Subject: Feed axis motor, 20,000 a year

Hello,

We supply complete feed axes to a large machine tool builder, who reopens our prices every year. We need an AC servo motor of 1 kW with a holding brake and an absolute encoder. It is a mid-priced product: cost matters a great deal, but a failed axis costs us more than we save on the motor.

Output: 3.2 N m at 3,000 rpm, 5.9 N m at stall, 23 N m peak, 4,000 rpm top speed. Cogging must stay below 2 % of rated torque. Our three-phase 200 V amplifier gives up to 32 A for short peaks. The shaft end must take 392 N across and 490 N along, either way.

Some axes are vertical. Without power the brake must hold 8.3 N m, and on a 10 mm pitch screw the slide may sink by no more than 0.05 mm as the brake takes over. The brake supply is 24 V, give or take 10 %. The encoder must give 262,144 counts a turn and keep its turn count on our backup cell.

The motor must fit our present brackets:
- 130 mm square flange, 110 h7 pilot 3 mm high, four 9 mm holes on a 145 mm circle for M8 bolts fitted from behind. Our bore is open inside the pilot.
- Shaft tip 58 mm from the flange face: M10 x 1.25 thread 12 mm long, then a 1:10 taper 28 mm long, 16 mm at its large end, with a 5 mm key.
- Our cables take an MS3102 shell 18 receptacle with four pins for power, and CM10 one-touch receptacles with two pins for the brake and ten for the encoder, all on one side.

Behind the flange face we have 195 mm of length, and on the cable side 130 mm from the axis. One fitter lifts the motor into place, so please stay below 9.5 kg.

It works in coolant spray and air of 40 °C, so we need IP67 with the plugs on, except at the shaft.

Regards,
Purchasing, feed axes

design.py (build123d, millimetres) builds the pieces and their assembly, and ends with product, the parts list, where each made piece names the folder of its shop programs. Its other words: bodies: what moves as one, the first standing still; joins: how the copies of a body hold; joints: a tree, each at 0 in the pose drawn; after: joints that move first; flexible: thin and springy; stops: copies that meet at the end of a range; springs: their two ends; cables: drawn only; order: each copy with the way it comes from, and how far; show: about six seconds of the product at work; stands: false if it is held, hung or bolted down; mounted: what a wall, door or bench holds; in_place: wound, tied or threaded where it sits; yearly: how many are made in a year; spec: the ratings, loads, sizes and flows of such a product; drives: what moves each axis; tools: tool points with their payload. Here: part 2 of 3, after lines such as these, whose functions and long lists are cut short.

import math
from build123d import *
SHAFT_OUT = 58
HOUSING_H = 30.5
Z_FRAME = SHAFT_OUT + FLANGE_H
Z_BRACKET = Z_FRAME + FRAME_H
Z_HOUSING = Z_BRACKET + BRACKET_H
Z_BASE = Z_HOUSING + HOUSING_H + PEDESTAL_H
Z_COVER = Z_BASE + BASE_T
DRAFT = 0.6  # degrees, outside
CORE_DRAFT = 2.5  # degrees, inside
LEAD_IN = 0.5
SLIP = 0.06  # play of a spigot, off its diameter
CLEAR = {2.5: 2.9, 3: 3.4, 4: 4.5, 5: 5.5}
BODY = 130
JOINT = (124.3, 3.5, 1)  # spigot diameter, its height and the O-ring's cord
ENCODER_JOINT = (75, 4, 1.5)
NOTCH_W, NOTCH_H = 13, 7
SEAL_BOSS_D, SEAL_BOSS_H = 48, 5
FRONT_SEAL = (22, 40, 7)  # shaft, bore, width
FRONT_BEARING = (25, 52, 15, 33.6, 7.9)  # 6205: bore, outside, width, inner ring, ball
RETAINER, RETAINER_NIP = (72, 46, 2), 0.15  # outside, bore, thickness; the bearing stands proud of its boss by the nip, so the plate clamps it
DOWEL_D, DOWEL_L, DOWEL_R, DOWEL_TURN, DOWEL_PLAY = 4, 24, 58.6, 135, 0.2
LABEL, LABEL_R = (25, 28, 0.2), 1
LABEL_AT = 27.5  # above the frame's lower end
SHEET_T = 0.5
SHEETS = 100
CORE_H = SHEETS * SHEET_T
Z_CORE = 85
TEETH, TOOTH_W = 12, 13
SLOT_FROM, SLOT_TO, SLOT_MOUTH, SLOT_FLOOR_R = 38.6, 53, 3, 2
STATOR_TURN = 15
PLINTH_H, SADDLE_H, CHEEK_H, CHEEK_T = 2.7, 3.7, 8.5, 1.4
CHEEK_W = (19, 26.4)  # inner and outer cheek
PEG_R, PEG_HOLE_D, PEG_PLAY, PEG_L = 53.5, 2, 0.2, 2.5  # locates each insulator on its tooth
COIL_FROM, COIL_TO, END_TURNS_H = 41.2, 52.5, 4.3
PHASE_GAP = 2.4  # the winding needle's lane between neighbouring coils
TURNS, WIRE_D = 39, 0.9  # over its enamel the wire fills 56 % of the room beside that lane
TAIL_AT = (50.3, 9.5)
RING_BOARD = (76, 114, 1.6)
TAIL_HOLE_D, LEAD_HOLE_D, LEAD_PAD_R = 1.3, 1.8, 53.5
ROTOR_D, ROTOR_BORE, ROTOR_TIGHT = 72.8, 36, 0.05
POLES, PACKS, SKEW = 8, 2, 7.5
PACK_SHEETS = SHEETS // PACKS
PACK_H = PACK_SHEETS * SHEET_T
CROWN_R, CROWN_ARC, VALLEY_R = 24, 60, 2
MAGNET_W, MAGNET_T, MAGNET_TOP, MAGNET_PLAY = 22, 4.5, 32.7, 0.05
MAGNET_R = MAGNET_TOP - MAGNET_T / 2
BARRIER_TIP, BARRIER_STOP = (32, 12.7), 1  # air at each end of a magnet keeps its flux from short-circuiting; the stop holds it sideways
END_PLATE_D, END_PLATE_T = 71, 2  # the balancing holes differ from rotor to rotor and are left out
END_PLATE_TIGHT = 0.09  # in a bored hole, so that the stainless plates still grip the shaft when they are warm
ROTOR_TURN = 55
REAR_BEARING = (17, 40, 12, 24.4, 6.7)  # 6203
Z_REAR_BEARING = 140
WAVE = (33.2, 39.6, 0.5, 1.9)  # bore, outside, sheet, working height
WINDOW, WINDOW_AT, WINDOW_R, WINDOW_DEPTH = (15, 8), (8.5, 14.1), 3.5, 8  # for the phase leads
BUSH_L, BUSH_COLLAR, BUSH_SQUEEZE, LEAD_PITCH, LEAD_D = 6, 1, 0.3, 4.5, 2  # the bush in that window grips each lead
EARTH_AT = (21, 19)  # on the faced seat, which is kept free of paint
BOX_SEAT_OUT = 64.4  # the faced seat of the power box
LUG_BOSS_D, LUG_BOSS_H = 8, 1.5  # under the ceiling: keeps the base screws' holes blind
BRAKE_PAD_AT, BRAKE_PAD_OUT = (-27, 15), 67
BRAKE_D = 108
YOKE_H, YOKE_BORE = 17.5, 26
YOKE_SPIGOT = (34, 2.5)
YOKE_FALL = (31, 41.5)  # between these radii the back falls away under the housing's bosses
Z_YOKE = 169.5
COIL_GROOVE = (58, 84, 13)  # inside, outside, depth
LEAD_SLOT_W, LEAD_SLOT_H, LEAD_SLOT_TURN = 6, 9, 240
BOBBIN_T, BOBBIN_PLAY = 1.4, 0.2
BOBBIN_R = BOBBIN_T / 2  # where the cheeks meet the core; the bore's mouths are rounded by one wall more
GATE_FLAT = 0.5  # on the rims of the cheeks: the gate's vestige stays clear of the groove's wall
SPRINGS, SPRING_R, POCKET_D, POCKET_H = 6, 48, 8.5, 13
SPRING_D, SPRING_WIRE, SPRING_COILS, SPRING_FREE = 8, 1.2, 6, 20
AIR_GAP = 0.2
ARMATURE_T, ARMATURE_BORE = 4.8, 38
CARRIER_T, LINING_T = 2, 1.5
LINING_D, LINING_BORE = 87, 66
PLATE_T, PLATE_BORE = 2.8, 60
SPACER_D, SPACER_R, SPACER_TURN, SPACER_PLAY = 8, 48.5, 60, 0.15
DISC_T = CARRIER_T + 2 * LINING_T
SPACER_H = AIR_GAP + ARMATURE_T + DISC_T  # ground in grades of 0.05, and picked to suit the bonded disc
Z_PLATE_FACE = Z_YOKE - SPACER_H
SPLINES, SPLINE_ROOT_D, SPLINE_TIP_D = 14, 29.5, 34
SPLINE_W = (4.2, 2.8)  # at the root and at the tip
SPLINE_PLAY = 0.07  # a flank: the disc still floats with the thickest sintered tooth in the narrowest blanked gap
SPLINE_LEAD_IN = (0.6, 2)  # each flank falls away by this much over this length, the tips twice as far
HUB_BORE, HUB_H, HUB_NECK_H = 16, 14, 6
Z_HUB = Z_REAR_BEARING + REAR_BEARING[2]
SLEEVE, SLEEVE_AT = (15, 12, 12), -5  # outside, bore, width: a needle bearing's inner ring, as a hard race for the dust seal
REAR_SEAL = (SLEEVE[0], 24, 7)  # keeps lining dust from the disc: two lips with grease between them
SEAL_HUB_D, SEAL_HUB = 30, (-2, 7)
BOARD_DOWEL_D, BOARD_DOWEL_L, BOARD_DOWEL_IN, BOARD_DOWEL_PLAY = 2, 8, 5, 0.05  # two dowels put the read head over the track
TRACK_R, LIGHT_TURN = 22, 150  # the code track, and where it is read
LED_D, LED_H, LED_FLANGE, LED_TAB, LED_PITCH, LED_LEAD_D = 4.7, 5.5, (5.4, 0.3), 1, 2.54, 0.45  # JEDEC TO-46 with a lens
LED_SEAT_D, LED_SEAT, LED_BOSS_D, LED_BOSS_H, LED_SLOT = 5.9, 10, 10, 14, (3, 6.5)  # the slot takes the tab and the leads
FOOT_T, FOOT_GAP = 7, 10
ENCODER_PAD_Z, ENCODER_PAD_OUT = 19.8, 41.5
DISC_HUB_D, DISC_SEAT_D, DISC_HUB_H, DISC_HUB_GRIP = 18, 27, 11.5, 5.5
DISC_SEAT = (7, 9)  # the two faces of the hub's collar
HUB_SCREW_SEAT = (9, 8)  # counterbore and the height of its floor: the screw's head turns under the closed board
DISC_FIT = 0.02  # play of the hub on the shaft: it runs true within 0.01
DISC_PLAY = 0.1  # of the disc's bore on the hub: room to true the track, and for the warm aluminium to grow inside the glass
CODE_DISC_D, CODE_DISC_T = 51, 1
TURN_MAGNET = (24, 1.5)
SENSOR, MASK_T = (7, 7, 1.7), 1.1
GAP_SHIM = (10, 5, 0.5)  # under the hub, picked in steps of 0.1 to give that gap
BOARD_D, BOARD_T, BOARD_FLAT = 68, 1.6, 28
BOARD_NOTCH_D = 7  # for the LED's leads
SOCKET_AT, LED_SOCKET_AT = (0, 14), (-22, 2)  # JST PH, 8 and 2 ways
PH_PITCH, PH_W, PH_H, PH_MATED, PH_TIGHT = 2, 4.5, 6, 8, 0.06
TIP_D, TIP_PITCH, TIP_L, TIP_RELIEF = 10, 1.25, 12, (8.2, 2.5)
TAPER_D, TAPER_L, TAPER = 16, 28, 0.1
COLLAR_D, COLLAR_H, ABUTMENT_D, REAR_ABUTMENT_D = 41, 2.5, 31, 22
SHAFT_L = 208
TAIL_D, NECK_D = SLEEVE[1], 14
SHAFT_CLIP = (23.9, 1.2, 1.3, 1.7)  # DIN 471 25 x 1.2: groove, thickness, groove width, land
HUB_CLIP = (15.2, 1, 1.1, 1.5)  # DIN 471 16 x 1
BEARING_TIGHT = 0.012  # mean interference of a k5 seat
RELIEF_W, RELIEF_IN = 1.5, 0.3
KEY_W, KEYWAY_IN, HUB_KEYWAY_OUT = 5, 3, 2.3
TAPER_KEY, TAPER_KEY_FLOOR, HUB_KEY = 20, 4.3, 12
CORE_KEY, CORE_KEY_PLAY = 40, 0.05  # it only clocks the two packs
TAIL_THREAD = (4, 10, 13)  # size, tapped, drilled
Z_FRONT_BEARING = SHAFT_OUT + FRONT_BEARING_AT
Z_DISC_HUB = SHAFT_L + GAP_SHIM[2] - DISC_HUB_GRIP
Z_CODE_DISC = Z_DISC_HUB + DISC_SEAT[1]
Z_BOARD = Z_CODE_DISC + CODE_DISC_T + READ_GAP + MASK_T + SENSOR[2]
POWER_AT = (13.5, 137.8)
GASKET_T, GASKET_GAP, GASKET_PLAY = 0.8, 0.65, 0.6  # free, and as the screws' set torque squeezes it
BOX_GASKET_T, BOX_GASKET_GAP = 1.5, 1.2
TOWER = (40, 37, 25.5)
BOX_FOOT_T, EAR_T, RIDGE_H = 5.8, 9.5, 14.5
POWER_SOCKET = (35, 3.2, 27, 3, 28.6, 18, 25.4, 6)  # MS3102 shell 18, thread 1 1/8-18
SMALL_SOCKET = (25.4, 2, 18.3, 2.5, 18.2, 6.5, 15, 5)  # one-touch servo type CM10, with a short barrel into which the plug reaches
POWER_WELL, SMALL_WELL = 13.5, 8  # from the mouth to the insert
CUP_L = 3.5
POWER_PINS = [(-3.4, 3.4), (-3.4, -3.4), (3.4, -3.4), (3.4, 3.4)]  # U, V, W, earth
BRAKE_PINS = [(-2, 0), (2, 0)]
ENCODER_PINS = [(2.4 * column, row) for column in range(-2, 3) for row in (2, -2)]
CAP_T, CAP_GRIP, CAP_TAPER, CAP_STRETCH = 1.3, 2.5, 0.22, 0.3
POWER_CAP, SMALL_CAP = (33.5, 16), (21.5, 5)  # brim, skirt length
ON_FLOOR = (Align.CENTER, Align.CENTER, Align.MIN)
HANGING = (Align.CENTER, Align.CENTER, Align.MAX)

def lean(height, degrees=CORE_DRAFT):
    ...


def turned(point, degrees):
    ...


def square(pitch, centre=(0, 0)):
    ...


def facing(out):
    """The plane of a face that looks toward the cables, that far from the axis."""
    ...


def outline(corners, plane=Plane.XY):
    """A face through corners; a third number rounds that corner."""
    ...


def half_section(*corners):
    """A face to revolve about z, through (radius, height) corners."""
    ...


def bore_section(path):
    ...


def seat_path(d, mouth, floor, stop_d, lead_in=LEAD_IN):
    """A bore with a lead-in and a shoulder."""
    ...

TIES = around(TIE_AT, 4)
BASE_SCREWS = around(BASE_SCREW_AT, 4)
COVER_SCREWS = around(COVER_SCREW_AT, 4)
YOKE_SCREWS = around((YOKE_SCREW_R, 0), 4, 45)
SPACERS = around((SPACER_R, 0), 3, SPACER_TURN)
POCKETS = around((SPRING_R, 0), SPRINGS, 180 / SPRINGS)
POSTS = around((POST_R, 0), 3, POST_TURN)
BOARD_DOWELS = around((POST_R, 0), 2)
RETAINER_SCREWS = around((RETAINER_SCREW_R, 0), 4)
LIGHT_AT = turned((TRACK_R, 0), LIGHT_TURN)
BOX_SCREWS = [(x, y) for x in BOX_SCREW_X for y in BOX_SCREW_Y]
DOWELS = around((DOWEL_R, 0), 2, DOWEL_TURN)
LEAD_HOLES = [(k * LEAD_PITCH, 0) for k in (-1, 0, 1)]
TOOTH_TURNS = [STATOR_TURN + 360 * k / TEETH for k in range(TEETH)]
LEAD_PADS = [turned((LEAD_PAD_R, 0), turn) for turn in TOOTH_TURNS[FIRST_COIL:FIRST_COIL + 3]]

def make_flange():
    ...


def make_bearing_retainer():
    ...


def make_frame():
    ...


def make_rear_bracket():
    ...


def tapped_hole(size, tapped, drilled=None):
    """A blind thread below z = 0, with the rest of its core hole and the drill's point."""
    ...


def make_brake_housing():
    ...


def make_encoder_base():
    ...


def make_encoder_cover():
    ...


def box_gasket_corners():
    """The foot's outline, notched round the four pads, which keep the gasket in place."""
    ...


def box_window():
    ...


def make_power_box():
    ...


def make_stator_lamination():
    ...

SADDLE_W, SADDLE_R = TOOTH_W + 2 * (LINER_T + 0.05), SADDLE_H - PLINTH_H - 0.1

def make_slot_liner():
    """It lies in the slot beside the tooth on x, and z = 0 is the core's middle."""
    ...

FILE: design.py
def make_tooth_insulator():
    """It stands on the tooth's end (z = 0), between the liners, and lifts the wire over their edges."""
    inner, outer, wide = COIL_FROM - CHEEK_T, SLOT_TO + 0.05, TOOTH_W - 0.1
    with BuildPart() as insulator:
        with BuildSketch():
            with Locations((inner, 0)):
                Rectangle(outer - inner, wide, align=(Align.MIN, Align.CENTER))
            with Locations((outer, 0)):
                Rectangle(CHEEK_T, CHEEK_W[1], align=(Align.MIN, Align.CENTER))
        extrude(amount=PLINTH_H)
        with BuildSketch(Plane.XY.offset(PLINTH_H)):
            for x, width in zip((inner, outer), CHEEK_W):
                with Locations((x, 0)):
                    Rectangle(CHEEK_T, width, align=(Align.MIN, Align.CENTER))
        extrude(amount=CHEEK_H - PLINTH_H, taper=0.8)
        saddle = [(-SADDLE_W / 2, PLINTH_H), (SADDLE_W / 2, PLINTH_H), (SADDLE_W / 2, SADDLE_H, SADDLE_R), (-SADDLE_W / 2, SADDLE_H, SADDLE_R)]
        extrude(outline(saddle, Plane.YZ.offset(inner + CHEEK_T / 2)), amount=outer - inner, dir=(1, 0, 0))
        with BuildSketch():  # cored to an even wall, with a rib under the middle of the saddle
            with Locations(((COIL_FROM + outer) / 2, 0)), GridLocations(0, (wide - CHEEK_T) / 2, 1, 2):
                RectangleRounded(outer - COIL_FROM, (wide - 3 * CHEEK_T) / 2, 0.8)
        extrude(amount=SADDLE_H - CHEEK_T, taper=2, mode=Mode.SUBTRACT)
        with Locations((PEG_R, 0)):
            Cone((PEG_HOLE_D - PEG_PLAY) / 2 - 0.2, (PEG_HOLE_D - PEG_PLAY) / 2, PEG_L, align=HANGING)
    return insulator.part


def make_coil():
    """Its layers follow the slot's wedge, and both tails point toward the ring board. z = 0 is the core's middle."""
    long = CORE_H + 2 * SADDLE_H
    with BuildPart() as coil:
        for x in (COIL_FROM, COIL_TO):
            half_width = lean(x, 180 / TEETH) - PHASE_GAP / 2
            with BuildSketch(Plane.YZ.offset(x)):
                RectangleRounded(2 * half_width, long + 2 * END_TURNS_H, SADDLE_R + END_TURNS_H)
        loft(ruled=True)
        with BuildSketch(Plane.YZ.offset(COIL_FROM)):
            RectangleRounded(SADDLE_W, long, SADDLE_R)
        extrude(amount=COIL_TO - COIL_FROM, mode=Mode.SUBTRACT)
        with Locations(*[(TAIL_AT[0], side * TAIL_AT[1], CORE_H / 2) for side in (-1, 1)]):
            Cylinder(WIRE_D / 2, CHEEK_H + RING_BOARD[2] + 1, align=ON_FLOOR)
    return coil.part


def coil_tails(tooth):
    return [turned((TAIL_AT[0], side * TAIL_AT[1]), TOOTH_TURNS[tooth % TEETH]) for side in (-1, 1)]


def make_ring_board():
    with BuildPart() as board:
        with BuildSketch():
            Circle(RING_BOARD[1] / 2)
            Circle(RING_BOARD[0] / 2, mode=Mode.SUBTRACT)
            with Locations(*[tail for tooth in range(TEETH) for tail in coil_tails(tooth)]):
                Circle(TAIL_HOLE_D / 2, mode=Mode.SUBTRACT)
            with Locations(*LEAD_PADS):
                Circle(LEAD_HOLE_D / 2, mode=Mode.SUBTRACT)
        extrude(amount=RING_BOARD[2])
    return board.part


# ================================================================ rotor
Z_COLLAR = Z_CORE - END_PLATE_T
Z_CORE_END = Z_CORE + CORE_H + END_PLATE_T + 1
Z_HUB_CLIP = Z_HUB + HUB_H
Z_TAIL = Z_HUB_CLIP + HUB_CLIP[2] + HUB_CLIP[3]
Z_SLEEVE = Z_BASE + SLEEVE_AT
Z_FRONT_SEAT = Z_FRONT_BEARING - SHAFT_CLIP[2] - SHAFT_CLIP[3] + 0.3
TAPER_KEY_AT, CORE_KEY_AT, HUB_KEY_AT = TIP_L + TAPER_L / 2, Z_CORE + CORE_H / 2, Z_HUB + HUB_H / 2
CORE_KEY_FLOOR, HUB_KEY_FLOOR = ROTOR_BORE / 2 - KEYWAY_IN, HUB_BORE / 2 - KEYWAY_IN
FRONT_SEAT_D, REAR_SEAT_D, CORE_SEAT_D, HUB_SEAT_D = FRONT_BEARING[0] + BEARING_TIGHT, REAR_BEARING[0] + BEARING_TIGHT, ROTOR_BORE + ROTOR_TIGHT, HUB_BORE - 0.05
END_PLATE_BORE = CORE_SEAT_D - END_PLATE_TIGHT
# diameter, from, to, chamfer at the end that is met first
FRONT_STEPS = [(FRONT_SEAL[0], TIP_L + TAPER_L, Z_FRONT_SEAT, 1), (FRONT_SEAT_D, Z_FRONT_SEAT, Z_FRONT_BEARING + FRONT_BEARING[2], 0.3),
               (ABUTMENT_D, Z_FRONT_BEARING + FRONT_BEARING[2], Z_COLLAR - COLLAR_H, 0.3), (COLLAR_D, Z_COLLAR - COLLAR_H, Z_COLLAR, 0.3)]
REAR_STEPS = [(TAIL_D - DISC_FIT, SHAFT_L, Z_SLEEVE + SLEEVE[2], 0.8), (TAIL_D + BEARING_TIGHT, Z_SLEEVE + SLEEVE[2], Z_SLEEVE, (DISC_FIT + BEARING_TIGHT) / 2), (NECK_D, Z_SLEEVE, Z_TAIL, 0.3),
              (HUB_SEAT_D, Z_TAIL, Z_HUB - 0.5, 0.3), (REAR_SEAT_D, Z_HUB - 0.5, Z_REAR_BEARING, (REAR_SEAT_D - HUB_SEAT_D) / 2),
              (REAR_ABUTMENT_D, Z_REAR_BEARING, Z_CORE_END, 0.3), (CORE_SEAT_D, Z_CORE_END, Z_COLLAR, 0.8)]
# root diameter, from, width
FRONT_GROOVES_OF_SHAFT = [(TIP_RELIEF[0], TIP_L - TIP_RELIEF[1], TIP_RELIEF[1]), (SHAFT_CLIP[0], Z_FRONT_BEARING - SHAFT_CLIP[2], SHAFT_CLIP[2]),
                          (FRONT_BEARING[0] - 2 * RELIEF_IN, Z_FRONT_BEARING + FRONT_BEARING[2] - RELIEF_W, RELIEF_W)]
REAR_GROOVES_OF_SHAFT = [(TAIL_D - 2 * RELIEF_IN, Z_SLEEVE, RELIEF_W), (HUB_CLIP[0], Z_HUB_CLIP, HUB_CLIP[2]), (REAR_BEARING[0] - 2 * RELIEF_IN, Z_REAR_BEARING, RELIEF_W), (ROTOR_BORE - 2 * RELIEF_IN, Z_COLLAR, 1)]
SHAFT_TIP = [(TIP_D / 2 - 1, 0), (TIP_D / 2, 1), (TIP_D / 2, TIP_L), ((TAPER_D - TAPER * TAPER_L) / 2 - LEAD_IN, TIP_L), ((TAPER_D - TAPER * (TAPER_L - LEAD_IN)) / 2, TIP_L + LEAD_IN), (TAPER_D / 2, TIP_L + TAPER_L)]
CENTRE_D = (4, 5.5)  # 60 degree centres in the tip and in the tail


def step_path(steps):
    path = [point for d, start, end, edge in steps for point in ((d / 2 - edge, start), (d / 2, start + math.copysign(edge, end - start)), (d / 2, end))]
    return path[:1] + [point for last, point in zip(path, path[1:]) if math.dist(last, point) > 1e-6]


def make_shaft():
    with BuildPart() as shaft:
        revolve(bore_section([*SHAFT_TIP, *step_path(FRONT_STEPS), *step_path(REAR_STEPS)[::-1]]), Axis.Z)
        for root, start, width in FRONT_GROOVES_OF_SHAFT + REAR_GROOVES_OF_SHAFT:
            revolve(half_section((root / 2, start), (root / 2 + 2, start), (root / 2 + 2, start + width), (root / 2, start + width)), Axis.Z, mode=Mode.SUBTRACT)
        for floor, at, length in ((TAPER_KEY_FLOOR, TAPER_KEY_AT, TAPER_KEY), (CORE_KEY_FLOOR, CORE_KEY_AT, CORE_KEY), (HUB_KEY_FLOOR, HUB_KEY_AT, HUB_KEY)):
            with BuildSketch(Plane.YZ.offset(floor)):
                with Locations((0, at)):
                    SlotOverall(length, KEY_W, rotation=90)
            extrude(amount=KEY_W, mode=Mode.SUBTRACT)
        revolve(half_section((0, 0), (CENTRE_D[0] / 2, 0), (0, lean(CENTRE_D[0] / 2, 60))), Axis.Z, mode=Mode.SUBTRACT)
        revolve(half_section((0, SHAFT_L), (CENTRE_D[1] / 2, SHAFT_L), (0, SHAFT_L - lean(CENTRE_D[1] / 2, 60))), Axis.Z, mode=Mode.SUBTRACT)
        with Locations((0, 0, SHAFT_L)):
            add(tapped_hole(*TAIL_THREAD), mode=Mode.SUBTRACT)
    return shaft.part


POLE_TURNS = [SKEW / 2 + 360 * k / POLES for k in range(POLES)]  # from the keyway, so a pack that is turned over stands a full skew from the other


def on_poles(corners):
    return [[(*turned(corner[:2], turn), *corner[2:]) for corner in corners] for turn in POLE_TURNS]


def rotor_rim():
    """A crown over each magnet, whose tangents meet in the valleys between the poles."""
    half, centre = 180 / POLES, ROTOR_D / 2 - CROWN_R
    peak = centre + CROWN_R / math.cos(math.radians(CROWN_ARC / 2))
    valley = peak / (1 + lean(1, half) * lean(1, CROWN_ARC / 2))
    return [corner for pole in on_poles([(peak, 0, CROWN_R), (valley, lean(valley, half), VALLEY_R)]) for corner in pole]


def magnet_slots():
    floor, roof, end = MAGNET_TOP - MAGNET_T - MAGNET_PLAY, MAGNET_TOP + MAGNET_PLAY, MAGNET_W / 2 + MAGNET_PLAY
    side = [(floor, end, 0.3), (floor + BARRIER_STOP, end, 0.3), (*BARRIER_TIP, 0.3), (roof, end, 0.3)]
    return on_poles([(x, -y, r) for x, y, r in side] + side[::-1])


def core_keyway():
    inner, outer, half = ROTOR_BORE / 2 - 2, ROTOR_BORE / 2 + HUB_KEYWAY_OUT, (KEY_W + CORE_KEY_PLAY) / 2
    return [(inner, -half, 0.3), (outer, -half, 0.3), (outer, half, 0.3), (inner, half, 0.3)]


def make_rotor_lamination():
    with BuildPart() as lamination:
        with BuildSketch():
            add(outline(rotor_rim()))
            Circle(ROTOR_BORE / 2, mode=Mode.SUBTRACT)
            for corners in [core_keyway(), *magnet_slots()]:
                add(outline(corners), mode=Mode.SUBTRACT)
        extrude(amount=SHEET_T)
    return lamination.part


def ring(outside, inside, height):
    with BuildPart() as part:
        with BuildSketch():
            Circle(outside / 2)
            Circle(inside / 2, mode=Mode.SUBTRACT)
        extrude(amount=height)
    return part.part


def make_end_plate():
    return ring(END_PLATE_D, END_PLATE_BORE, END_PLATE_T)


def make_magnet():
    with BuildPart() as magnet:
        Box(MAGNET_T, MAGNET_W, PACK_H - 0.2)
        chamfer(magnet.edges(), 0.4)
    return magnet.part


# ================================================================ brake
YOKE_TAPPED, YOKE_RIM_H = 8.5, YOKE_H - LUG_BOSS_H
YOKE_OUTSIDE = [(YOKE_BORE / 2, YOKE_H + YOKE_SPIGOT[1]), ((YOKE_SPIGOT[0] - SLIP) / 2 - LEAD_IN, YOKE_H + YOKE_SPIGOT[1]), ((YOKE_SPIGOT[0] - SLIP) / 2, YOKE_H + YOKE_SPIGOT[1] - LEAD_IN),
                ((YOKE_SPIGOT[0] - SLIP) / 2, YOKE_H), (YOKE_FALL[0], YOKE_H), (YOKE_FALL[1], YOKE_RIM_H), (BRAKE_D / 2 - LEAD_IN, YOKE_RIM_H), (BRAKE_D / 2, YOKE_RIM_H - LEAD_IN), (BRAKE_D / 2, 0)]


def make_magnet_body():
    """The pole faces lie on z = 0."""
    inside, outside, depth = COIL_GROOVE
    with BuildPart() as yoke:
        revolve(half_section(*YOKE_OUTSIDE, (outside / 2, 0), (outside / 2, depth), (inside / 2, depth), (inside / 2, 0), (YOKE_BORE / 2, 0)), Axis.Z)
        with Locations(*POCKETS):
            Cylinder(POCKET_D / 2, POCKET_H, align=ON_FLOOR, mode=Mode.SUBTRACT)
        with BuildSketch():
            with PolarLocations((outside + BRAKE_D) / 4, 1, LEAD_SLOT_TURN):
                Rectangle((BRAKE_D - outside) / 2 + 4, LEAD_SLOT_W)
        extrude(amount=LEAD_SLOT_H, mode=Mode.SUBTRACT)
        with Locations(*[Location((x, y, 0), (180, 0, 0)) for x, y in SPACERS], *[Location((x, y, YOKE_H)) for x, y in YOKE_SCREWS]):
            add(tapped_hole(4, YOKE_TAPPED), mode=Mode.SUBTRACT)
    return yoke.part


BOBBIN_IN, BOBBIN_OUT, BOBBIN_H = COIL_GROOVE[0] / 2 + BOBBIN_PLAY, COIL_GROOVE[1] / 2 - BOBBIN_PLAY, COIL_GROOVE[2] - 0.5
BOBBIN_CORE, BOBBIN_RIM_T = BOBBIN_IN + BOBBIN_T, BOBBIN_T - lean(BOBBIN_OUT + 1, DRAFT)
BOBBIN_MOUTH_R, BOBBIN_GATE = BOBBIN_R + BOBBIN_T, BOBBIN_OUT - GATE_FLAT


def make_bobbin():
    """The cheeks thin toward both sides of the parting on x = 0."""
    with BuildPart() as bobbin:
        Cylinder(BOBBIN_OUT, BOBBIN_H, align=ON_FLOOR)
        cheek = [(-BOBBIN_OUT - 1, BOBBIN_RIM_T), (0, BOBBIN_T), (BOBBIN_OUT + 1, BOBBIN_RIM_T)]
        extrude(outline(cheek + [(x, BOBBIN_H - z) for x, z in cheek[::-1]], Plane.XZ), amount=BOBBIN_OUT + 1, both=True, mode=Mode.SUBTRACT)
        Cylinder(BOBBIN_CORE, BOBBIN_H, align=ON_FLOOR)
        fillet([edge for edge in bobbin.edges().filter_by(GeomType.ELLIPSE) if math.hypot((edge @ 0.5).X, (edge @ 0.5).Y) < BOBBIN_CORE + 1], BOBBIN_R)
        revolve(bore_section([(BOBBIN_CORE + 1, -1), (BOBBIN_CORE + 1, 0), (BOBBIN_IN, 0, BOBBIN_MOUTH_R), (BOBBIN_IN + lean(BOBBIN_H, 1), BOBBIN_H, BOBBIN_MOUTH_R), (BOBBIN_CORE + 1, BOBBIN_H), (BOBBIN_CORE + 1, BOBBIN_H + 1)]),
                Axis.Z, mode=Mode.SUBTRACT)
        fall = lean(BOBBIN_OUT, 1)
        flat = [(-BOBBIN_OUT, BOBBIN_GATE - fall), (0, BOBBIN_GATE), (BOBBIN_OUT, BOBBIN_GATE - fall), (BOBBIN_OUT, BOBBIN_OUT + 1), (-BOBBIN_OUT, BOBBIN_OUT + 1)]
        extrude(outline(flat), amount=BOBBIN_H, dir=(0, 0, 1), mode=Mode.SUBTRACT)
    return bobbin.part


def make_brake_coil():
    with BuildPart() as coil:
        add(ring(2 * BOBBIN_OUT - 1, 2 * BOBBIN_CORE, BOBBIN_H - 2 * BOBBIN_T))
        fillet(coil.edges().filter_by(GeomType.CIRCLE).sort_by(SortBy.RADIUS)[:2], BOBBIN_R)
    return coil.part


def make_brake_spring():
    return ring(SPRING_D, SPRING_D - 2 * SPRING_WIRE, POCKET_H + AIR_GAP)


def make_armature():
    with BuildPart() as armature:
        with BuildSketch():
            Circle(BRAKE_D / 2)
            Circle(ARMATURE_BORE / 2, mode=Mode.SUBTRACT)
            with PolarLocations(SPACER_R + SPACER_D / 2, 3, SPACER_TURN):  # the spacers guide it and take the torque
                SlotCenterToCenter(SPACER_D, SPACER_D + SPACER_PLAY, mode=Mode.SUBTRACT)
        extrude(amount=ARMATURE_T)
    return armature.part


def make_fixed_plate():
    with BuildPart() as plate:
        with BuildSketch():
            Circle(BRAKE_D / 2)
            Circle(PLATE_BORE / 2, mode=Mode.SUBTRACT)
            with Locations(*SPACERS):
                Circle(CLEAR[4] / 2, mode=Mode.SUBTRACT)
        extrude(amount=PLATE_T)
    return plate.part


def make_spacer():
    return ring(SPACER_D, CLEAR[4], SPACER_H)


def spline_corners(play=0):
    root, tip = SPLINE_ROOT_D / 2 + 2 * play, SPLINE_TIP_D / 2 + 2 * play
    foot, crest = SPLINE_W[0] / 2 + play / 2, SPLINE_W[1] / 2 + play / 2
    tooth = [(root, -foot), (tip, -crest), (tip, crest), (root, foot)]
    return [(*turned(corner, 360 * k / SPLINES), 0.5) for k in range(SPLINES) for corner in tooth]


def make_disc_carrier():
    with BuildPart() as carrier:
        with BuildSketch():
            Circle(LINING_D / 2)
            add(outline(spline_corners(SPLINE_PLAY)), mode=Mode.SUBTRACT)
        extrude(amount=CARRIER_T)
    return carrier.part


def make_lining():
    return ring(LINING_D, LINING_BORE, LINING_T)


def hub_bore_section():
    with BuildSketch() as section:
        Circle(HUB_BORE / 2)
        RectangleRounded(HUB_BORE / 2 + HUB_KEYWAY_OUT, KEY_W, 0.25, align=(Align.MIN, Align.CENTER))
    return section.sketch


def spline_lead_in():
    """The pointed end of the hub's teeth, which finds the disc and centres it."""
    fall, long = SPLINE_LEAD_IN
    with BuildPart() as nose:
        for play, z in ((0, HUB_H - long), (-fall, HUB_H)):
            with BuildSketch(Plane.XY.offset(z)):
                add(outline(spline_corners(play)))
        loft(ruled=True)
    return nose.part


def make_brake_hub():
    with BuildPart() as hub:
        Cylinder(REAR_BEARING[3] / 2, HUB_NECK_H, align=ON_FLOOR)
        extrude(outline(spline_corners(), Plane.XY.offset(HUB_NECK_H)), amount=HUB_H - HUB_NECK_H - SPLINE_LEAD_IN[1])
        add(spline_lead_in())
        extrude(hub_bore_section(), amount=HUB_H, mode=Mode.SUBTRACT)
    return hub.part


# ================================================================ encoder
DISC_NECK_R = (DISC_HUB_D - DISC_PLAY) / 2
DISC_HUB_NECK = [(DISC_NECK_R - 0.3, DISC_HUB_H), (DISC_NECK_R, DISC_HUB_H - 0.3), (DISC_NECK_R, DISC_SEAT[1]), (DISC_SEAT_D / 2, DISC_SEAT[1])]
DISC_HUB_SKIRT = [(DISC_HUB_D / 2 - 0.3, 0), (DISC_HUB_D / 2, 0.3), (DISC_HUB_D / 2, DISC_SEAT[0]), (DISC_SEAT_D / 2, DISC_SEAT[0])]
DISC_HUB_BORE = seat_path(TAIL_D, 0, DISC_HUB_GRIP, CLEAR[4])


def make_disc_hub():
    with BuildPart() as hub:
        revolve(half_section(*DISC_HUB_SKIRT, *DISC_HUB_NECK[::-1], (CLEAR[4] / 2, DISC_HUB_H), *DISC_HUB_BORE[::-1]), Axis.Z)
        with Locations((0, 0, HUB_SCREW_SEAT[1])):
            Cylinder(HUB_SCREW_SEAT[0] / 2, DISC_HUB_H, align=ON_FLOOR, mode=Mode.SUBTRACT)
    return hub.part


def make_code_disc():
    return ring(CODE_DISC_D, DISC_HUB_D, CODE_DISC_T)


def make_turn_magnet():
    return ring(TURN_MAGNET[0], DISC_HUB_D + 0.1, TURN_MAGNET[1])


def board_section():
    with BuildSketch() as section:
        Circle(BOARD_D / 2)
        with Locations((0, -BOARD_FLAT)):  # the flat clears the receptacle
            Rectangle(BOARD_D, BOARD_D, align=(Align.CENTER, Align.MAX), mode=Mode.SUBTRACT)
        with PolarLocations(BOARD_D / 2 - 1, 1, LIGHT_TURN):
            Circle(BOARD_NOTCH_D / 2, mode=Mode.SUBTRACT)
    return section.sketch


def make_encoder_board():
    with BuildPart() as board:
        extrude(board_section(), amount=BOARD_T)
        with Locations(*POSTS):
            Hole(3.2 / 2)
        with Locations(*BOARD_DOWELS):
            Hole((BOARD_DOWEL_D + BOARD_DOWEL_PLAY) / 2)
    return board.part


def make_sensor():
    with BuildPart() as sensor:
        Box(*SENSOR, align=HANGING)
    return sensor.part


def make_mask():
    with BuildPart() as mask:
        Box(SENSOR[0] - 1, SENSOR[1] - 1, MASK_T, align=HANGING)
    return mask.part


LED_LEG_AT = LED_PITCH / 2 * math.sqrt(0.5)  # the leads stand at 45 degrees to the tab, which points along x
LED_LEG = (LED_BOSS_D / 2 + 0.5, LED_LEG_AT, -2)  # where each leg ends


def make_led():
    flange_r, flange_t, r = LED_FLANGE[0] / 2, LED_FLANGE[1], LED_LEAD_D / 2
    with BuildPart() as led:
        revolve(bore_section([(flange_r, 0), (flange_r, flange_t), (LED_D / 2, flange_t), (LED_D / 2, LED_H, 1.2)]), Axis.Z)
        Box(flange_r + LED_TAB, LED_TAB, flange_t, align=(Align.MIN, Align.CENTER, Align.MIN))
        for side in (-1, 1):
            x = side * LED_LEG_AT
            leg = [(x - r, 0), (x + r, 0), (x + r, LED_LEG[2] + r), (LED_LEG[0], LED_LEG[2] + r), (LED_LEG[0], LED_LEG[2] - r), (x - r, LED_LEG[2] - r)]
            extrude(outline(leg, Plane.XZ.offset(x)), amount=r, both=True)
    return led.part


def board_socket(ways):
    """JST PH header, with the slot that keys its plug."""
    with BuildPart() as socket:
        Box(PH_PITCH * (ways + 1), PH_W, PH_H, align=ON_FLOOR)
        with Locations((0, 0, 1.5)):
            Box(PH_PITCH * (ways + 1) - 1, PH_W - 1, PH_H, align=ON_FLOOR, mode=Mode.SUBTRACT)
            Box(PH_PITCH, PH_W, PH_H, align=(Align.CENTER, Align.MIN, Align.MIN), mode=Mode.SUBTRACT)
    return socket.part


def board_plug(ways):
    with BuildPart() as plug:
        with Locations((0, 0, 1.5)):
            Box(PH_PITCH * (ways + 1) - 1 + PH_TIGHT, PH_W - 1 + PH_TIGHT, PH_MATED - 1.5, align=ON_FLOOR)
            Box(PH_PITCH - 0.2, PH_W / 2, PH_MATED - 1.5, align=(Align.CENTER, Align.MIN, Align.MIN))
    return plug.part


def make_encoder_socket():
    return board_socket(8)


def make_encoder_plug():
    return board_plug(8)


def make_led_socket():
    return board_socket(2)


def make_led_plug():
    return board_plug(2)


# ================================================================ receptacles, gaskets, caps, label
def socket_flange(sizes, screw_hole_d, hole_d=0):
    width, _, pitch = sizes[:3]
    with BuildSketch() as flange:
        RectangleRounded(width, width, (width - pitch) / 2)
        with Locations(*square(pitch)):
            Circle(screw_hole_d / 2, mode=Mode.SUBTRACT)
        if hole_d:
            Circle(hole_d / 2, mode=Mode.SUBTRACT)
    return flange.sketch


def receptacle(sizes, well, pins, pin_d):
    """The flange's back lies on z = 0; a key in the barrel clocks the plug."""
    # shell, sealed insert and contacts are one solid, and the coupling is drawn plain
    _, thick, _, screw, barrel, long, rear, deep = sizes
    with BuildPart() as socket:
        extrude(socket_flange(sizes, screw + 0.2), amount=thick)
        revolve(bore_section([(rear / 2, -deep), (rear / 2, 0), (barrel / 2, 0), (barrel / 2, thick + long - LEAD_IN), (barrel / 2 - LEAD_IN, thick + long)]), Axis.Z)
        with Locations((0, 0, thick + long)):
            Cylinder(barrel / 2 - 2, well, align=HANGING, mode=Mode.SUBTRACT)
        with Locations((0, barrel / 2 - 2, thick)):
            Box(2, 2, long - 1, align=ON_FLOOR)
        with Locations(*[(x, y, -deep - CUP_L) for x, y in pins]):
            Cylinder(pin_d / 2, CUP_L + deep + thick + long - 2, align=ON_FLOOR)
    return socket.part


def make_power_receptacle():
    return receptacle(POWER_SOCKET, POWER_WELL, POWER_PINS, 2.4)


def make_brake_receptacle():
    return receptacle(SMALL_SOCKET, SMALL_WELL, BRAKE_PINS, 1.6)


def make_encoder_receptacle():
    return receptacle(SMALL_SOCKET, SMALL_WELL, ENCODER_PINS, 1)


def make_power_gasket():
    with BuildPart() as gasket:
        extrude(socket_flange(POWER_SOCKET, CLEAR[POWER_SOCKET[3]], POWER_SOCKET[6] + GASKET_PLAY), amount=GASKET_T)
    return gasket.part


def make_small_gasket():
    with BuildPart() as gasket:
        extrude(socket_flange(SMALL_SOCKET, CLEAR[SMALL_SOCKET[3]], SMALL_SOCKET[6] + GASKET_PLAY), amount=GASKET_T)
    return gasket.part


def make_box_gasket():
    with BuildPart() as gasket:
        with BuildSketch():
            add(outline(box_gasket_corners()))
            add(outline(box_window()), mode=Mode.SUBTRACT)
        extrude(amount=BOX_GASKET_T)
    return gasket.part


def make_lead_bush():
    """Its collar lies on z = 0, on the seat of the box."""
    widened = lambda by: (WINDOW[0] + 2 * by, WINDOW[1] + 2 * by, WINDOW_R + by)
    with BuildPart() as bush:
        with BuildSketch():
            RectangleRounded(*widened(BUSH_COLLAR))
        extrude(amount=BUSH_COLLAR, taper=CORE_DRAFT)
        with BuildSketch():
            RectangleRounded(*widened(BUSH_SQUEEZE / 2))
        extrude(amount=-BUSH_L)
        chamfer(bush.faces().sort_by(Axis.Z)[0].edges(), LEAD_IN)
        with Locations(*LEAD_HOLES):
            Hole(LEAD_D / 2)
    return bush.part


def cap(barrel, sizes):
    """It grips the barrel's end, which lies on z = 0."""
    (brim, skirt), grip = sizes, (barrel - CAP_STRETCH) / 2
    with BuildPart() as part:
        revolve(half_section((0, 0), (grip, 0), (grip, -CAP_GRIP), (grip + CAP_TAPER, -skirt), (grip + CAP_T - CAP_TAPER, -skirt), (grip + CAP_T, 0),
                             (brim / 2, 0), (brim / 2 - lean(CAP_T), CAP_T, 0.5), (0, CAP_T)), Axis.Z)
    return part.part


def make_power_cap():
    return cap(POWER_SOCKET[4], POWER_CAP)


def make_small_cap():
    return cap(SMALL_SOCKET[4], SMALL_CAP)


def make_label():
    with BuildPart() as label:
        with BuildSketch():
            RectangleRounded(*LABEL[:2], LABEL_R)
        extrude(amount=LABEL[2])
    return label.part


# ================================================================ standard parts
def socket_screw(d, length):
    """ISO 4762."""
    head, key = {3: (5.5, 2.5), 4: (7, 3), 5: (8.5, 4)}[d]
    with BuildPart() as screw:
        revolve(bore_section([(0.38 * d, -length), (d / 2, 0.12 * d - length), (d / 2, 0), (head / 2, 0), (head / 2, 0.9 * d), (head / 2 - 0.08 * d, d)]), Axis.Z)
        with BuildSketch(Plane.XY.offset(d)):
            RegularPolygon(key / 2, 6, major_radius=False)
        extrude(amount=-0.55 * d, mode=Mode.SUBTRACT)
    return screw.part


def pan_screw(d, length):
    """ISO 7045."""
    head, high = {2.5: (5, 2.1), 3: (5.6, 2.4), 4: (8, 3.1)}[d]
    with BuildPart() as screw:
        revolve(bore_section([(0.38 * d, -length), (d / 2, 0.12 * d - length), (d / 2, 0), (head / 2, 0), (head / 2, high, 0.55 * high)]), Axis.Z)
        with BuildSketch(Plane.XY.offset(high)):
            Rectangle(head / 2, 0.22 * d)
            Rectangle(0.22 * d, head / 2)
        extrude(amount=-0.6 * high, mode=Mode.SUBTRACT)
    return screw.part


def button_screw(length):
    """ISO 7380 M4."""
    with BuildPart() as screw:
        revolve(bore_section([(1.55, -length), (2, 0.5 - length), (2, 0), (3.8, 0), (3.8, 0.35), (3.45, 0.9), (1.55, 2.2)]), Axis.Z)
        with BuildSketch(Plane.XY.offset(2.2)):
            RegularPolygon(1.25, 6, major_radius=False)
        extrude(amount=-1.3, mode=Mode.SUBTRACT)
    return screw.part

def dowel_pin(d, length):
    """ISO 2338."""
    with BuildPart() as dowel:
        Cylinder(d / 2, length, align=ON_FLOOR)
        chamfer(dowel.edges().filter_by(GeomType.CIRCLE), d / 10)
    return dowel.part


LOCK_WASHER = {3: (5.6, 3.1, 1), 4: (7, 4.1, 1.2), 5: (8.8, 5.1, 1.6)}  # DIN 7980
PLAIN_WASHER = (9, 4.3, 0.8)  # ISO 7089 M4
TOOTHED_WASHER, WASHER_TEETH = (6, 3.2, 0.4), 6  # DIN 6797 A M3, pressed flat
TAG_T, TAG_TAIL = 0.5, (6, 7)  # where the earth tag's tail rises, and how high


def lock_washer(d):
    outside, inside, thick = LOCK_WASHER[d]
    with BuildPart() as washer:
        add(ring(outside, inside, thick))
        with Locations(Location((outside / 2, 0, thick / 2), (30, 0, 0))):
            Box(outside / 2, 0.12 * thick + 0.1, 4 * thick, mode=Mode.SUBTRACT)
    return washer.part


def make_toothed_washer():
    with BuildPart() as washer:
        add(ring(*TOOTHED_WASHER))
        with PolarLocations(TOOTHED_WASHER[0] / 2, WASHER_TEETH):
            Box(1.4, 1.2, 2, mode=Mode.SUBTRACT)
    return washer.part


def make_earth_tag():
    with BuildPart() as tag:
        with BuildSketch():
            Circle(4)
            Rectangle(TAG_TAIL[0], 3.5, align=(Align.MIN, Align.CENTER))
            Circle(4.3 / 2, mode=Mode.SUBTRACT)
        extrude(amount=TAG_T)
        with Locations((TAG_TAIL[0] - TAG_T / 2, 0, 0)):
            Box(TAG_T, 3.5, TAG_TAIL[1], align=ON_FLOOR)
    return tag.part


def bearing_rings(sizes):
    """DIN 625."""
    # the shields go with the outer ring, and so do the balls, as one ring
    bore, outside, width, shoulder, ball = sizes
    pitch_r, shield_t = (bore + outside) / 4, 0.4
    with BuildPart() as inner:
        add(ring(shoulder, bore, width))
        chamfer(inner.edges().filter_by(GeomType.CIRCLE).sort_by(SortBy.RADIUS)[:2], 0.3)
        with Locations((0, 0, width / 2)):
            Torus(pitch_r, ball / 2 + 0.02, mode=Mode.SUBTRACT)
    with BuildPart() as outer:
        add(ring(outside, 4 * pitch_r - shoulder, width))
        chamfer(outer.edges().filter_by(GeomType.CIRCLE).sort_by(SortBy.RADIUS)[2:], 0.3)
        with Locations((0, 0, shield_t), (0, 0, width - 2 * shield_t)):
            add(ring(outside - 2, shoulder + 0.5, shield_t))
        with Locations((0, 0, width / 2)):
            Torus(pitch_r, ball / 2)
    return inner.part, outer.part


def make_seal_sleeve():
    with BuildPart() as sleeve:
        add(ring(*SLEEVE))
        chamfer(sleeve.edges().filter_by(GeomType.CIRCLE), 0.3)
    return sleeve.part


def shaft_seal(sizes, dust_lip=False):
    """DIN 3760 A, or AS with the dust lip. The air side lies on z = 0."""
    shaft, bore, width = sizes
    r, room = shaft / 2, (bore - shaft) / 2
    case = [(0.93, 0), (1, 0.1), (1, 0.9), (0.93, 1), (0.76, 1), (0.72, 0.95), (0.72, 0.28)]
    lip = [(0.3, 0.28), (0.25, 0.42), (0.3, 0.56), (0.4, 0.62), (0.4, 0.72), (0.36, 0.88), (0.3, 0.95), (0.23, 0.95), (0, 0.72), (0.205, 0.28), (0.22, 0)]
    with BuildPart() as seal:
        revolve(half_section(*[(r + a * room, b * width) for a, b in case], *[(r + a * width, b * width) for a, b in lip]), Axis.Z)
        if dust_lip:
            revolve(half_section(*[(r + a * width, b * width) for a, b in ((0.25, 0.02), (0.25, 0.2), (0, 0.1), (0, 0.04))]), Axis.Z)
    return seal.part


def o_ring(bore, cord):
    with BuildPart() as part:
        Torus((bore + cord) / 2, cord / 2)
    return part.part


def make_wave_washer():
    bore, outside, thick, high = WAVE
    wave = (high - thick) / 2
    rim = lambda d: Edge.make_spline([(*turned((d / 2, 0), turn), wave + wave * math.cos(math.radians(3 * turn))) for turn in range(0, 360, 10)], periodic=True)
    with BuildPart() as washer:
        extrude(Face.make_surface_from_curves(rim(bore), rim(outside)), amount=thick, dir=(0, 0, 1))
    return washer.part


def shaft_circlip(groove, thick, band, lug, hole, gap):
    """DIN 471, as it sits in its groove."""
    inner, across = groove / 2, gap / 2 + hole
    with BuildPart() as clip:
        with BuildSketch():
            with Locations((0, 0.2 * band)):
                Circle(inner + 0.8 * band)
            Rectangle(gap + 4 * hole, inner + lug, align=(Align.CENTER, Align.MAX))
            Circle(inner + lug, mode=Mode.INTERSECT)
            Circle(inner, mode=Mode.SUBTRACT)
            Rectangle(gap, inner + 2 * lug, align=(Align.CENTER, Align.MAX), mode=Mode.SUBTRACT)
            with Locations(*[(side * across, -math.sqrt((inner + lug - hole) ** 2 - across**2)) for side in (-1, 1)]):
                Circle(hole / 2, mode=Mode.SUBTRACT)
        extrude(amount=thick)
    return clip.part


def parallel_key(length):
    """DIN 6885 A."""
    with BuildPart() as key:
        with BuildSketch():
            SlotOverall(length, KEY_W)
        extrude(amount=KEY_W)
        chamfer(key.faces().sort_by(Axis.Z)[0].edges() + key.faces().sort_by(Axis.Z)[-1].edges(), 0.3)
    return key.part


# ================================================================ assembly
def up(z, at=(0, 0), turn=0):
    return Location((*at, z), (0, 0, turn))


def down(z, at=(0, 0), turn=0):
    return up(z, at, turn) * Rot(180, 0, 0)


def on_rotor(z):
    return up(z, turn=ROTOR_TURN)


def in_pack(pack, z):
    """A height from the core's middle, in the rear pack (1) or in the front one (0), which is turned over."""
    return on_rotor(Z_CORE + CORE_H / 2) * Rot(0 if pack else 180, 0, 0) * Pos(0, 0, z)


def on_side(out, x, z):
    return Location(facing(out)) * Pos(x, z)


Z_TOP = Z_HOUSING + HOUSING_H
Z_RETAINER = Z_FRONT_BEARING + FRONT_BEARING[2]
Z_RING_BOARD = Z_CORE + CORE_H + CHEEK_H
Z_BOBBIN = Z_YOKE + COIL_GROOVE[2] - BOBBIN_H
BOX_SEAT = on_side(BOX_SEAT_OUT + BOX_GASKET_GAP, *POWER_AT)
POWER_SEAT = BOX_SEAT * Pos(0, 0, TOWER[2] + GASKET_GAP)
BRAKE_SEAT = on_side(BRAKE_PAD_OUT + GASKET_GAP, BRAKE_PAD_AT[0], Z_HOUSING + BRAKE_PAD_AT[1])
ENCODER_SEAT = on_side(ENCODER_PAD_OUT + GASKET_GAP, 0, Z_COVER + ENCODER_PAD_Z)
UNDER = Pos(0, 0, -(GASKET_T + GASKET_GAP) / 2)  # a gasket is squeezed from both sides
EARTH_SEAT = on_side(BOX_SEAT_OUT, EARTH_AT[0], Z_BRACKET + EARTH_AT[1]) * Rot(0, 0, 270)
BUSH_SEAT = on_side(BOX_SEAT_OUT, WINDOW_AT[0], Z_BRACKET + WINDOW_AT[1])
LED_PLACE = up(Z_BASE + LED_SEAT, LIGHT_AT, LIGHT_TURN)
SOCKET_PLACE, LED_SOCKET_PLACE = up(Z_BOARD + BOARD_T, SOCKET_AT), up(Z_BOARD + BOARD_T, LED_SOCKET_AT)

if __name__ == "__main__":
    stator_sheet, rotor_sheet, insulator, coil, magnet = make_stator_lamination(), make_rotor_lamination(), make_tooth_insulator(), make_coil(), make_magnet()
    end_plate, lining, spring, spacer, small_cap, small_gasket = make_end_plate(), make_lining(), make_brake_spring(), make_spacer(), make_small_cap(), make_small_gasket()
    front_inner, front_outer = bearing_rings(FRONT_BEARING)
    rear_inner, rear_outer = bearing_rings(REAR_BEARING)
    body_ring, encoder_ring = o_ring(124.2, JOINT[2]), o_ring(74.9, ENCODER_JOINT[2])
    tie_bolt, housing_bolt, m4x14, m4x10, m3x12, m3x10 = (socket_screw(*size) for size in ((5, 80), (5, 45), (4, 14), (4, 10), (3, 12), (3, 10)))
    brake_screw, retainer_screw, dowel, board_dowel = button_screw(20), button_screw(10), dowel_pin(DOWEL_D, DOWEL_L), dowel_pin(BOARD_DOWEL_D, BOARD_DOWEL_L)
    liner, toothed_washer = make_slot_liner(), make_toothed_washer()
    cover_screw, board_screw, small_screw, earth_screw = (pan_screw(*size) for size in ((3, 14), (3, 8), (2.5, 6), (4, 8)))
    washer3, washer4, washer5, plain_washer = lock_washer(3), lock_washer(4), lock_washer(5), ring(*PLAIN_WASHER)
    key_way = Rot(0, 90, 0)
    assembly = Compound(children=[
        up(SHAFT_OUT) * make_flange(),  # Flange-1
        up(Z_FRAME) * make_frame(),  # Frame-1
        up(Z_BRACKET) * make_rear_bracket(),  # Rear bracket-1
        up(Z_HOUSING) * make_brake_housing(),  # Brake housing-1
        up(Z_BASE) * make_encoder_base(),  # Encoder base-1
        up(Z_COVER) * make_encoder_cover(),  # Encoder cover-1
        BOX_SEAT * make_power_box(),  # Power box-1
        Rot(0, 0, -90) * on_side(BODY / 2, 0, Z_FRAME + LABEL_AT) * make_label(),  # Label-1
        *[up(Z_FRAME - JOINT[1], at) * dowel for at in DOWELS],  # Dowel
        *[up(Z_CORE + k * SHEET_T, turn=STATOR_TURN) * stator_sheet for k in range(SHEETS)],  # Stator lamination
        *[up(Z_CORE + CORE_H / 2, turn=turn) * liner for turn in TOOTH_TURNS],  # Slot liner
        *[up(Z_CORE + CORE_H, turn=turn) * insulator for turn in TOOTH_TURNS],  # Tooth insulator
        *[down(Z_CORE, turn=turn) * insulator for turn in TOOTH_TURNS],  # Tooth insulator
        *[up(Z_CORE + CORE_H / 2, turn=turn) * coil for turn in TOOTH_TURNS],  # Coil
        up(Z_RING_BOARD) * make_ring_board(),  # Ring board-1
        on_rotor(0) * make_shaft(),  # Shaft-1
        *[in_pack(pack, k * SHEET_T) * rotor_sheet for pack in range(PACKS) for k in range(PACK_SHEETS)],  # Rotor lamination
        *[in_pack(pack, PACK_H / 2) * Rot(0, 0, turn) * Pos(MAGNET_R, 0) * magnet for pack in range(PACKS) for turn in POLE_TURNS],  # Magnet
        *[on_rotor(z) * end_plate for z in (Z_COLLAR, Z_CORE + CORE_H)],  # End plate
        on_rotor(TAPER_KEY_AT) * Pos(TAPER_KEY_FLOOR, 0) * key_way * parallel_key(TAPER_KEY),  # Taper key-1
        on_rotor(CORE_KEY_AT) * Pos(CORE_KEY_FLOOR, 0) * key_way * parallel_key(CORE_KEY),  # Core key-1
        on_rotor(HUB_KEY_AT) * Pos(HUB_KEY_FLOOR, 0) * key_way * parallel_key(HUB_KEY),  # Hub key-1
        up(Z_FRONT_BEARING) * front_inner,  # Front bearing inner ring-1
        up(Z_FRONT_BEARING) * front_outer,  # Front bearing outer ring-1
        up(Z_REAR_BEARING) * rear_inner,  # Rear bearing inner ring-1
        up(Z_REAR_BEARING) * rear_outer,  # Rear bearing outer ring-1
        up(Z_HUB) * make_wave_washer(),  # Wave washer-1
        up(Z_RETAINER) * make_bearing_retainer(),  # Bearing retainer-1
        *[up(Z_RETAINER + RETAINER[2], at) * retainer_screw for at in RETAINER_SCREWS],  # Retainer screw
        up(Z_FRONT_BEARING - SHAFT_CLIP[1]) * shaft_circlip(*SHAFT_CLIP[:2], 3, 4.4, 2, 4.2),  # Shaft circlip-1
        up(Z_HUB_CLIP) * shaft_circlip(*HUB_CLIP[:2], 2.2, 3.7, 1.7, 3.3),  # Hub circlip-1
        down(SHAFT_OUT - SEAL_BOSS_H + FRONT_SEAL[2]) * shaft_seal(FRONT_SEAL),  # Oil seal-1
        on_rotor(Z_SLEEVE) * make_seal_sleeve(),  # Seal sleeve-1
        up(Z_BASE + SEAL_HUB[0]) * shaft_seal(REAR_SEAL, dust_lip=True),  # Dust seal-1
        *[up(z + way * 0.7 * JOINT[2]) * body_ring for z, way in ((Z_FRAME, -1), (Z_BRACKET, 1), (Z_HOUSING, 1))],  # Body O-ring
        *[up(z + way * 0.7 * ENCODER_JOINT[2]) * encoder_ring for z, way in ((Z_BASE, -1), (Z_COVER, 1))],  # Encoder O-ring
        *[down(SHAFT_OUT + NOTCH_H, at) * washer5 for at in TIES],  # Lock washer M5
        *[down(SHAFT_OUT + NOTCH_H - LOCK_WASHER[5][2], at) * tie_bolt for at in TIES],  # Tie bolt
        *[up(Z_TOP, at) * washer5 for at in TIES],  # Lock washer M5
        *[up(Z_TOP + LOCK_WASHER[5][2], at) * housing_bolt for at in TIES],  # Housing bolt
        up(Z_YOKE) * make_magnet_body(),  # Magnet body-1
        up(Z_BOBBIN) * make_bobbin(),  # Bobbin-1
        up(Z_BOBBIN + BOBBIN_T) * make_brake_coil(),  # Brake coil-1
        *[up(Z_YOKE - AIR_GAP, at) * spring for at in POCKETS],  # Brake spring
        up(Z_PLATE_FACE + DISC_T) * make_armature(),  # Armature-1
        on_rotor(Z_PLATE_FACE + LINING_T) * make_disc_carrier(),  # Disc carrier-1
        *[on_rotor(Z_PLATE_FACE + z) * lining for z in (0, LINING_T + CARRIER_T)],  # Lining
        on_rotor(Z_HUB) * make_brake_hub(),  # Brake hub-1
        *[up(Z_PLATE_FACE, at) * spacer for at in SPACERS],  # Spacer
        up(Z_PLATE_FACE - PLATE_T) * make_fixed_plate(),  # Fixed plate-1
        *[down(Z_PLATE_FACE - PLATE_T, at) * washer4 for at in SPACERS],  # Lock washer M4
        *[down(Z_PLATE_FACE - PLATE_T - LOCK_WASHER[4][2], at) * brake_screw for at in SPACERS],  # Brake screw
        *[up(Z_TOP, at) * washer4 for at in YOKE_SCREWS],  # Lock washer M4
        *[up(Z_TOP + LOCK_WASHER[4][2], at) * m4x10 for at in YOKE_SCREWS],  # Magnet body screw
        *[up(Z_COVER, at) * plain_washer for at in BASE_SCREWS],  # Washer M4
        *[up(Z_COVER + PLAIN_WASHER[2], at) * washer4 for at in BASE_SCREWS],  # Lock washer M4
        *[up(Z_COVER + PLAIN_WASHER[2] + LOCK_WASHER[4][2], at) * m4x14 for at in BASE_SCREWS],  # Base screw
        on_rotor(SHAFT_L) * ring(*GAP_SHIM),  # Gap shim-1
        on_rotor(Z_DISC_HUB) * make_disc_hub(),  # Disc hub-1
        on_rotor(Z_CODE_DISC) * make_code_disc(),  # Code disc-1
        on_rotor(Z_CODE_DISC + CODE_DISC_T) * make_turn_magnet(),  # Turn magnet-1
        on_rotor(Z_DISC_HUB + HUB_SCREW_SEAT[1]) * washer4,  # Lock washer M4
        on_rotor(Z_DISC_HUB + HUB_SCREW_SEAT[1] + LOCK_WASHER[4][2]) * button_screw(12),  # Hub screw-1
        LED_PLACE * make_led(),  # LED-1
        *[up(Z_BOARD - BOARD_DOWEL_IN, at) * board_dowel for at in BOARD_DOWELS],  # Board dowel
        up(Z_BOARD) * make_encoder_board(),  # Encoder board-1
        up(Z_BOARD, LIGHT_AT, LIGHT_TURN) * make_sensor(),  # Optical sensor-1
        up(Z_BOARD - SENSOR[2], LIGHT_AT, LIGHT_TURN) * make_mask(),  # Mask-1
        SOCKET_PLACE * make_encoder_socket(),  # Encoder socket-1
        SOCKET_PLACE * make_encoder_plug(),  # Encoder plug-1
        LED_SOCKET_PLACE * make_led_socket(),  # LED socket-1
        LED_SOCKET_PLACE * make_led_plug(),  # LED plug-1
        *[up(Z_BOARD + BOARD_T, at) * washer3 for at in POSTS],  # Lock washer M3
        *[up(Z_BOARD + BOARD_T + LOCK_WASHER[3][2], at) * board_screw for at in POSTS],  # Board screw
        *[up(Z_COVER + FOOT_T, at) * washer3 for at in COVER_SCREWS],  # Lock washer M3
        *[up(Z_COVER + FOOT_T + LOCK_WASHER[3][2], at) * cover_screw for at in COVER_SCREWS],  # Cover screw
        EARTH_SEAT * make_earth_tag(),  # Earth tag-1
        EARTH_SEAT * Pos(0, 0, TAG_T) * washer4,  # Lock washer M4
        EARTH_SEAT * Pos(0, 0, TAG_T + LOCK_WASHER[4][2]) * earth_screw,  # Earth screw-1
        BOX_SEAT * Pos(0, 0, -(BOX_GASKET_T + BOX_GASKET_GAP) / 2) * make_box_gasket(),  # Box gasket-1
        BUSH_SEAT * make_lead_bush(),  # Lead bush-1
        *[BOX_SEAT * Pos(*at, BOX_FOOT_T) * washer3 for at in BOX_SCREWS],  # Lock washer M3
        *[BOX_SEAT * Pos(*at, BOX_FOOT_T + LOCK_WASHER[3][2]) * m3x12 for at in BOX_SCREWS],  # Box screw
        POWER_SEAT * UNDER * make_power_gasket(),  # Power gasket-1
        POWER_SEAT * make_power_receptacle(),  # Power receptacle-1
        *[POWER_SEAT * Pos(*at, POWER_SOCKET[1]) * toothed_washer for at in square(POWER_SOCKET[2])],  # Toothed washer M3
        *[POWER_SEAT * Pos(*at, POWER_SOCKET[1] + TOOTHED_WASHER[2]) * m3x10 for at in square(POWER_SOCKET[2])],  # Power receptacle screw
        POWER_SEAT * Pos(0, 0, POWER_SOCKET[1] + POWER_SOCKET[5]) * make_power_cap(),  # Power cap-1
        *[seat * UNDER * small_gasket for seat in (BRAKE_SEAT, ENCODER_SEAT)],  # Small gasket
        BRAKE_SEAT * make_brake_receptacle(),  # Brake receptacle-1
        ENCODER_SEAT * make_encoder_receptacle(),  # Encoder receptacle-1
        *[seat * Pos(*at, SMALL_SOCKET[1]) * small_screw for seat in (BRAKE_SEAT, ENCODER_SEAT) for at in square(SMALL_SOCKET[2])],  # Small receptacle screw
        *[seat * Pos(0, 0, SMALL_SOCKET[1] + SMALL_SOCKET[5]) * small_cap for seat in (BRAKE_SEAT, ENCODER_SEAT)],  # Small cap
    ])


# ================================================================ product
def copies(name, last, first=1):
    return [f"{name}-{k}" for k in range(first, last + 1)]


def made(folder, material, finish):
    return {"folder": folder, "material": material, "finish": finish}


def bought(name, material, finish, grams):
    return {"bought": name, "material": material, "finish": finish, "grams": grams}


def put(names, way, travel):
    return {"put": [names] if isinstance(names, str) else names, "from": way, "travel": travel}


def spot(place, x=0, y=0, z=0):
    return list((place * Pos(x, y, z)).position)


def wire(d, colour, *points):
    return {"d": d, "finish": f"{colour} plastic", "through": [["stator", list(at), list(way)] for at, way in points]}


ABOVE, BELOW, FRONT, BACK = [0, 0, 1], [0, 0, -1], [0, -1, 0], [0, 1, 0]
KEY_SIDE = [*turned((1, 0), ROTOR_TURN), 0]
BLACK, RED = "#1a1a1c paint", "#c23a42 plastic"
STATOR_SHEETS, ROTOR_SHEETS = copies("Stator lamination", SHEETS), copies("Rotor lamination", SHEETS)
PACKED_SHEETS = [ROTOR_SHEETS[pack * PACK_SHEETS:(pack + 1) * PACK_SHEETS] for pack in range(PACKS)]
PACKED_MAGNETS = [copies("Magnet", (pack + 1) * POLES, pack * POLES + 1) for pack in range(PACKS)]
POWER_CUPS = [spot(POWER_SEAT, x, y, -POWER_SOCKET[7] - CUP_L) for x, y in POWER_PINS]
BRAKE_CUPS = [spot(BRAKE_SEAT, x, y, -SMALL_SOCKET[7] - CUP_L) for x, y in BRAKE_PINS]
ENCODER_CUPS = [spot(ENCODER_SEAT, x, y, -SMALL_SOCKET[7] - CUP_L) for x, y in ENCODER_PINS]
BUSH_WAYS = [[(spot(BUSH_SEAT, *at, z), BACK) for z in (BUSH_COLLAR, -BUSH_L)] for at in LEAD_HOLES]
Z_LEADS = Z_RING_BOARD + RING_BOARD[2] + LEAD_D / 2
Z_ENCODER_LEADS = Z_BOARD + BOARD_T + PH_MATED + 4
BRAKE_OPEN = {"brake": AIR_GAP, "disc": AIR_GAP / 2}  # the disc floats on its splines, between plate and armature
LIGHT_WAY = (*turned((1, 0), LIGHT_TURN), 0)

product = {
    "name": "AC servo motor, 1 kW, 130 mm flange, taper shaft, holding brake",
    "yearly": 20000,
    "pieces": {
        "Flange": made("flange", "aluminium A380", BLACK),
        "Frame": made("frame", "aluminium 6063-T6", BLACK),
        "Rear bracket": made("rear_bracket", "aluminium A380", BLACK),
        "Brake housing": made("brake_housing", "aluminium A380", BLACK),
        "Encoder base": made("encoder_base", "aluminium A380", "aluminium"),
        "Encoder cover": made("encoder_cover", "aluminium A380", BLACK),
        "Power box": made("power_box", "aluminium A380", BLACK),
        "Label": made("label", "PET", "#b4b6b8 plastic"),
        "Stator lamination": made("stator_lamination", "electrical steel M400-50A", "steel"),
        "Slot liner": made("slot_liner", "PET", "#e8e4d4 plastic"),  # polyester film faced with aramid paper, class F
        "Tooth insulator": made("tooth_insulator", "PBT-GF30 V0", "#d8d2b0 plastic"),
        "Ring board": made("ring_board", "FR4", "green"),
        "Shaft": made("shaft", "steel C45", "bright steel"),
        "Rotor lamination": made("rotor_lamination", "electrical steel M400-50A", "steel"),
        "End plate": made("end_plate", "stainless steel 304", "stainless steel"),
        "Bearing retainer": made("bearing_retainer", "mild steel S235", "zinc steel"),
        "Magnet body": made("magnet_body", "mild steel S235", "zinc steel"),
        "Bobbin": made("bobbin", "PBT-GF30 V0", "#d8d2b0 plastic"),
        "Brake spring": made("brake_spring", "spring steel", "steel"),
        "Armature": made("armature", "mild steel S235", "nickel"),
        "Fixed plate": made("fixed_plate", "mild steel S235", "nickel"),
        "Spacer": made("spacer", "sintered steel", "steel"),
        "Disc carrier": made("disc_carrier", "stainless steel 430", "stainless steel"),
        "Lining": made("lining", "bakelite", "#5a4632 plastic"),  # a phenolic friction compound with fillers, with a static friction of 0.35 or more
        "Brake hub": made("brake_hub", "sintered steel", "steel"),
        "Disc hub": made("disc_hub", "aluminium 6061-T6", "aluminium"),
        "Encoder board": made("encoder_board", "FR4", "green"),
        "Box gasket": made("box_gasket", "rubber NBR", "black rubber"),
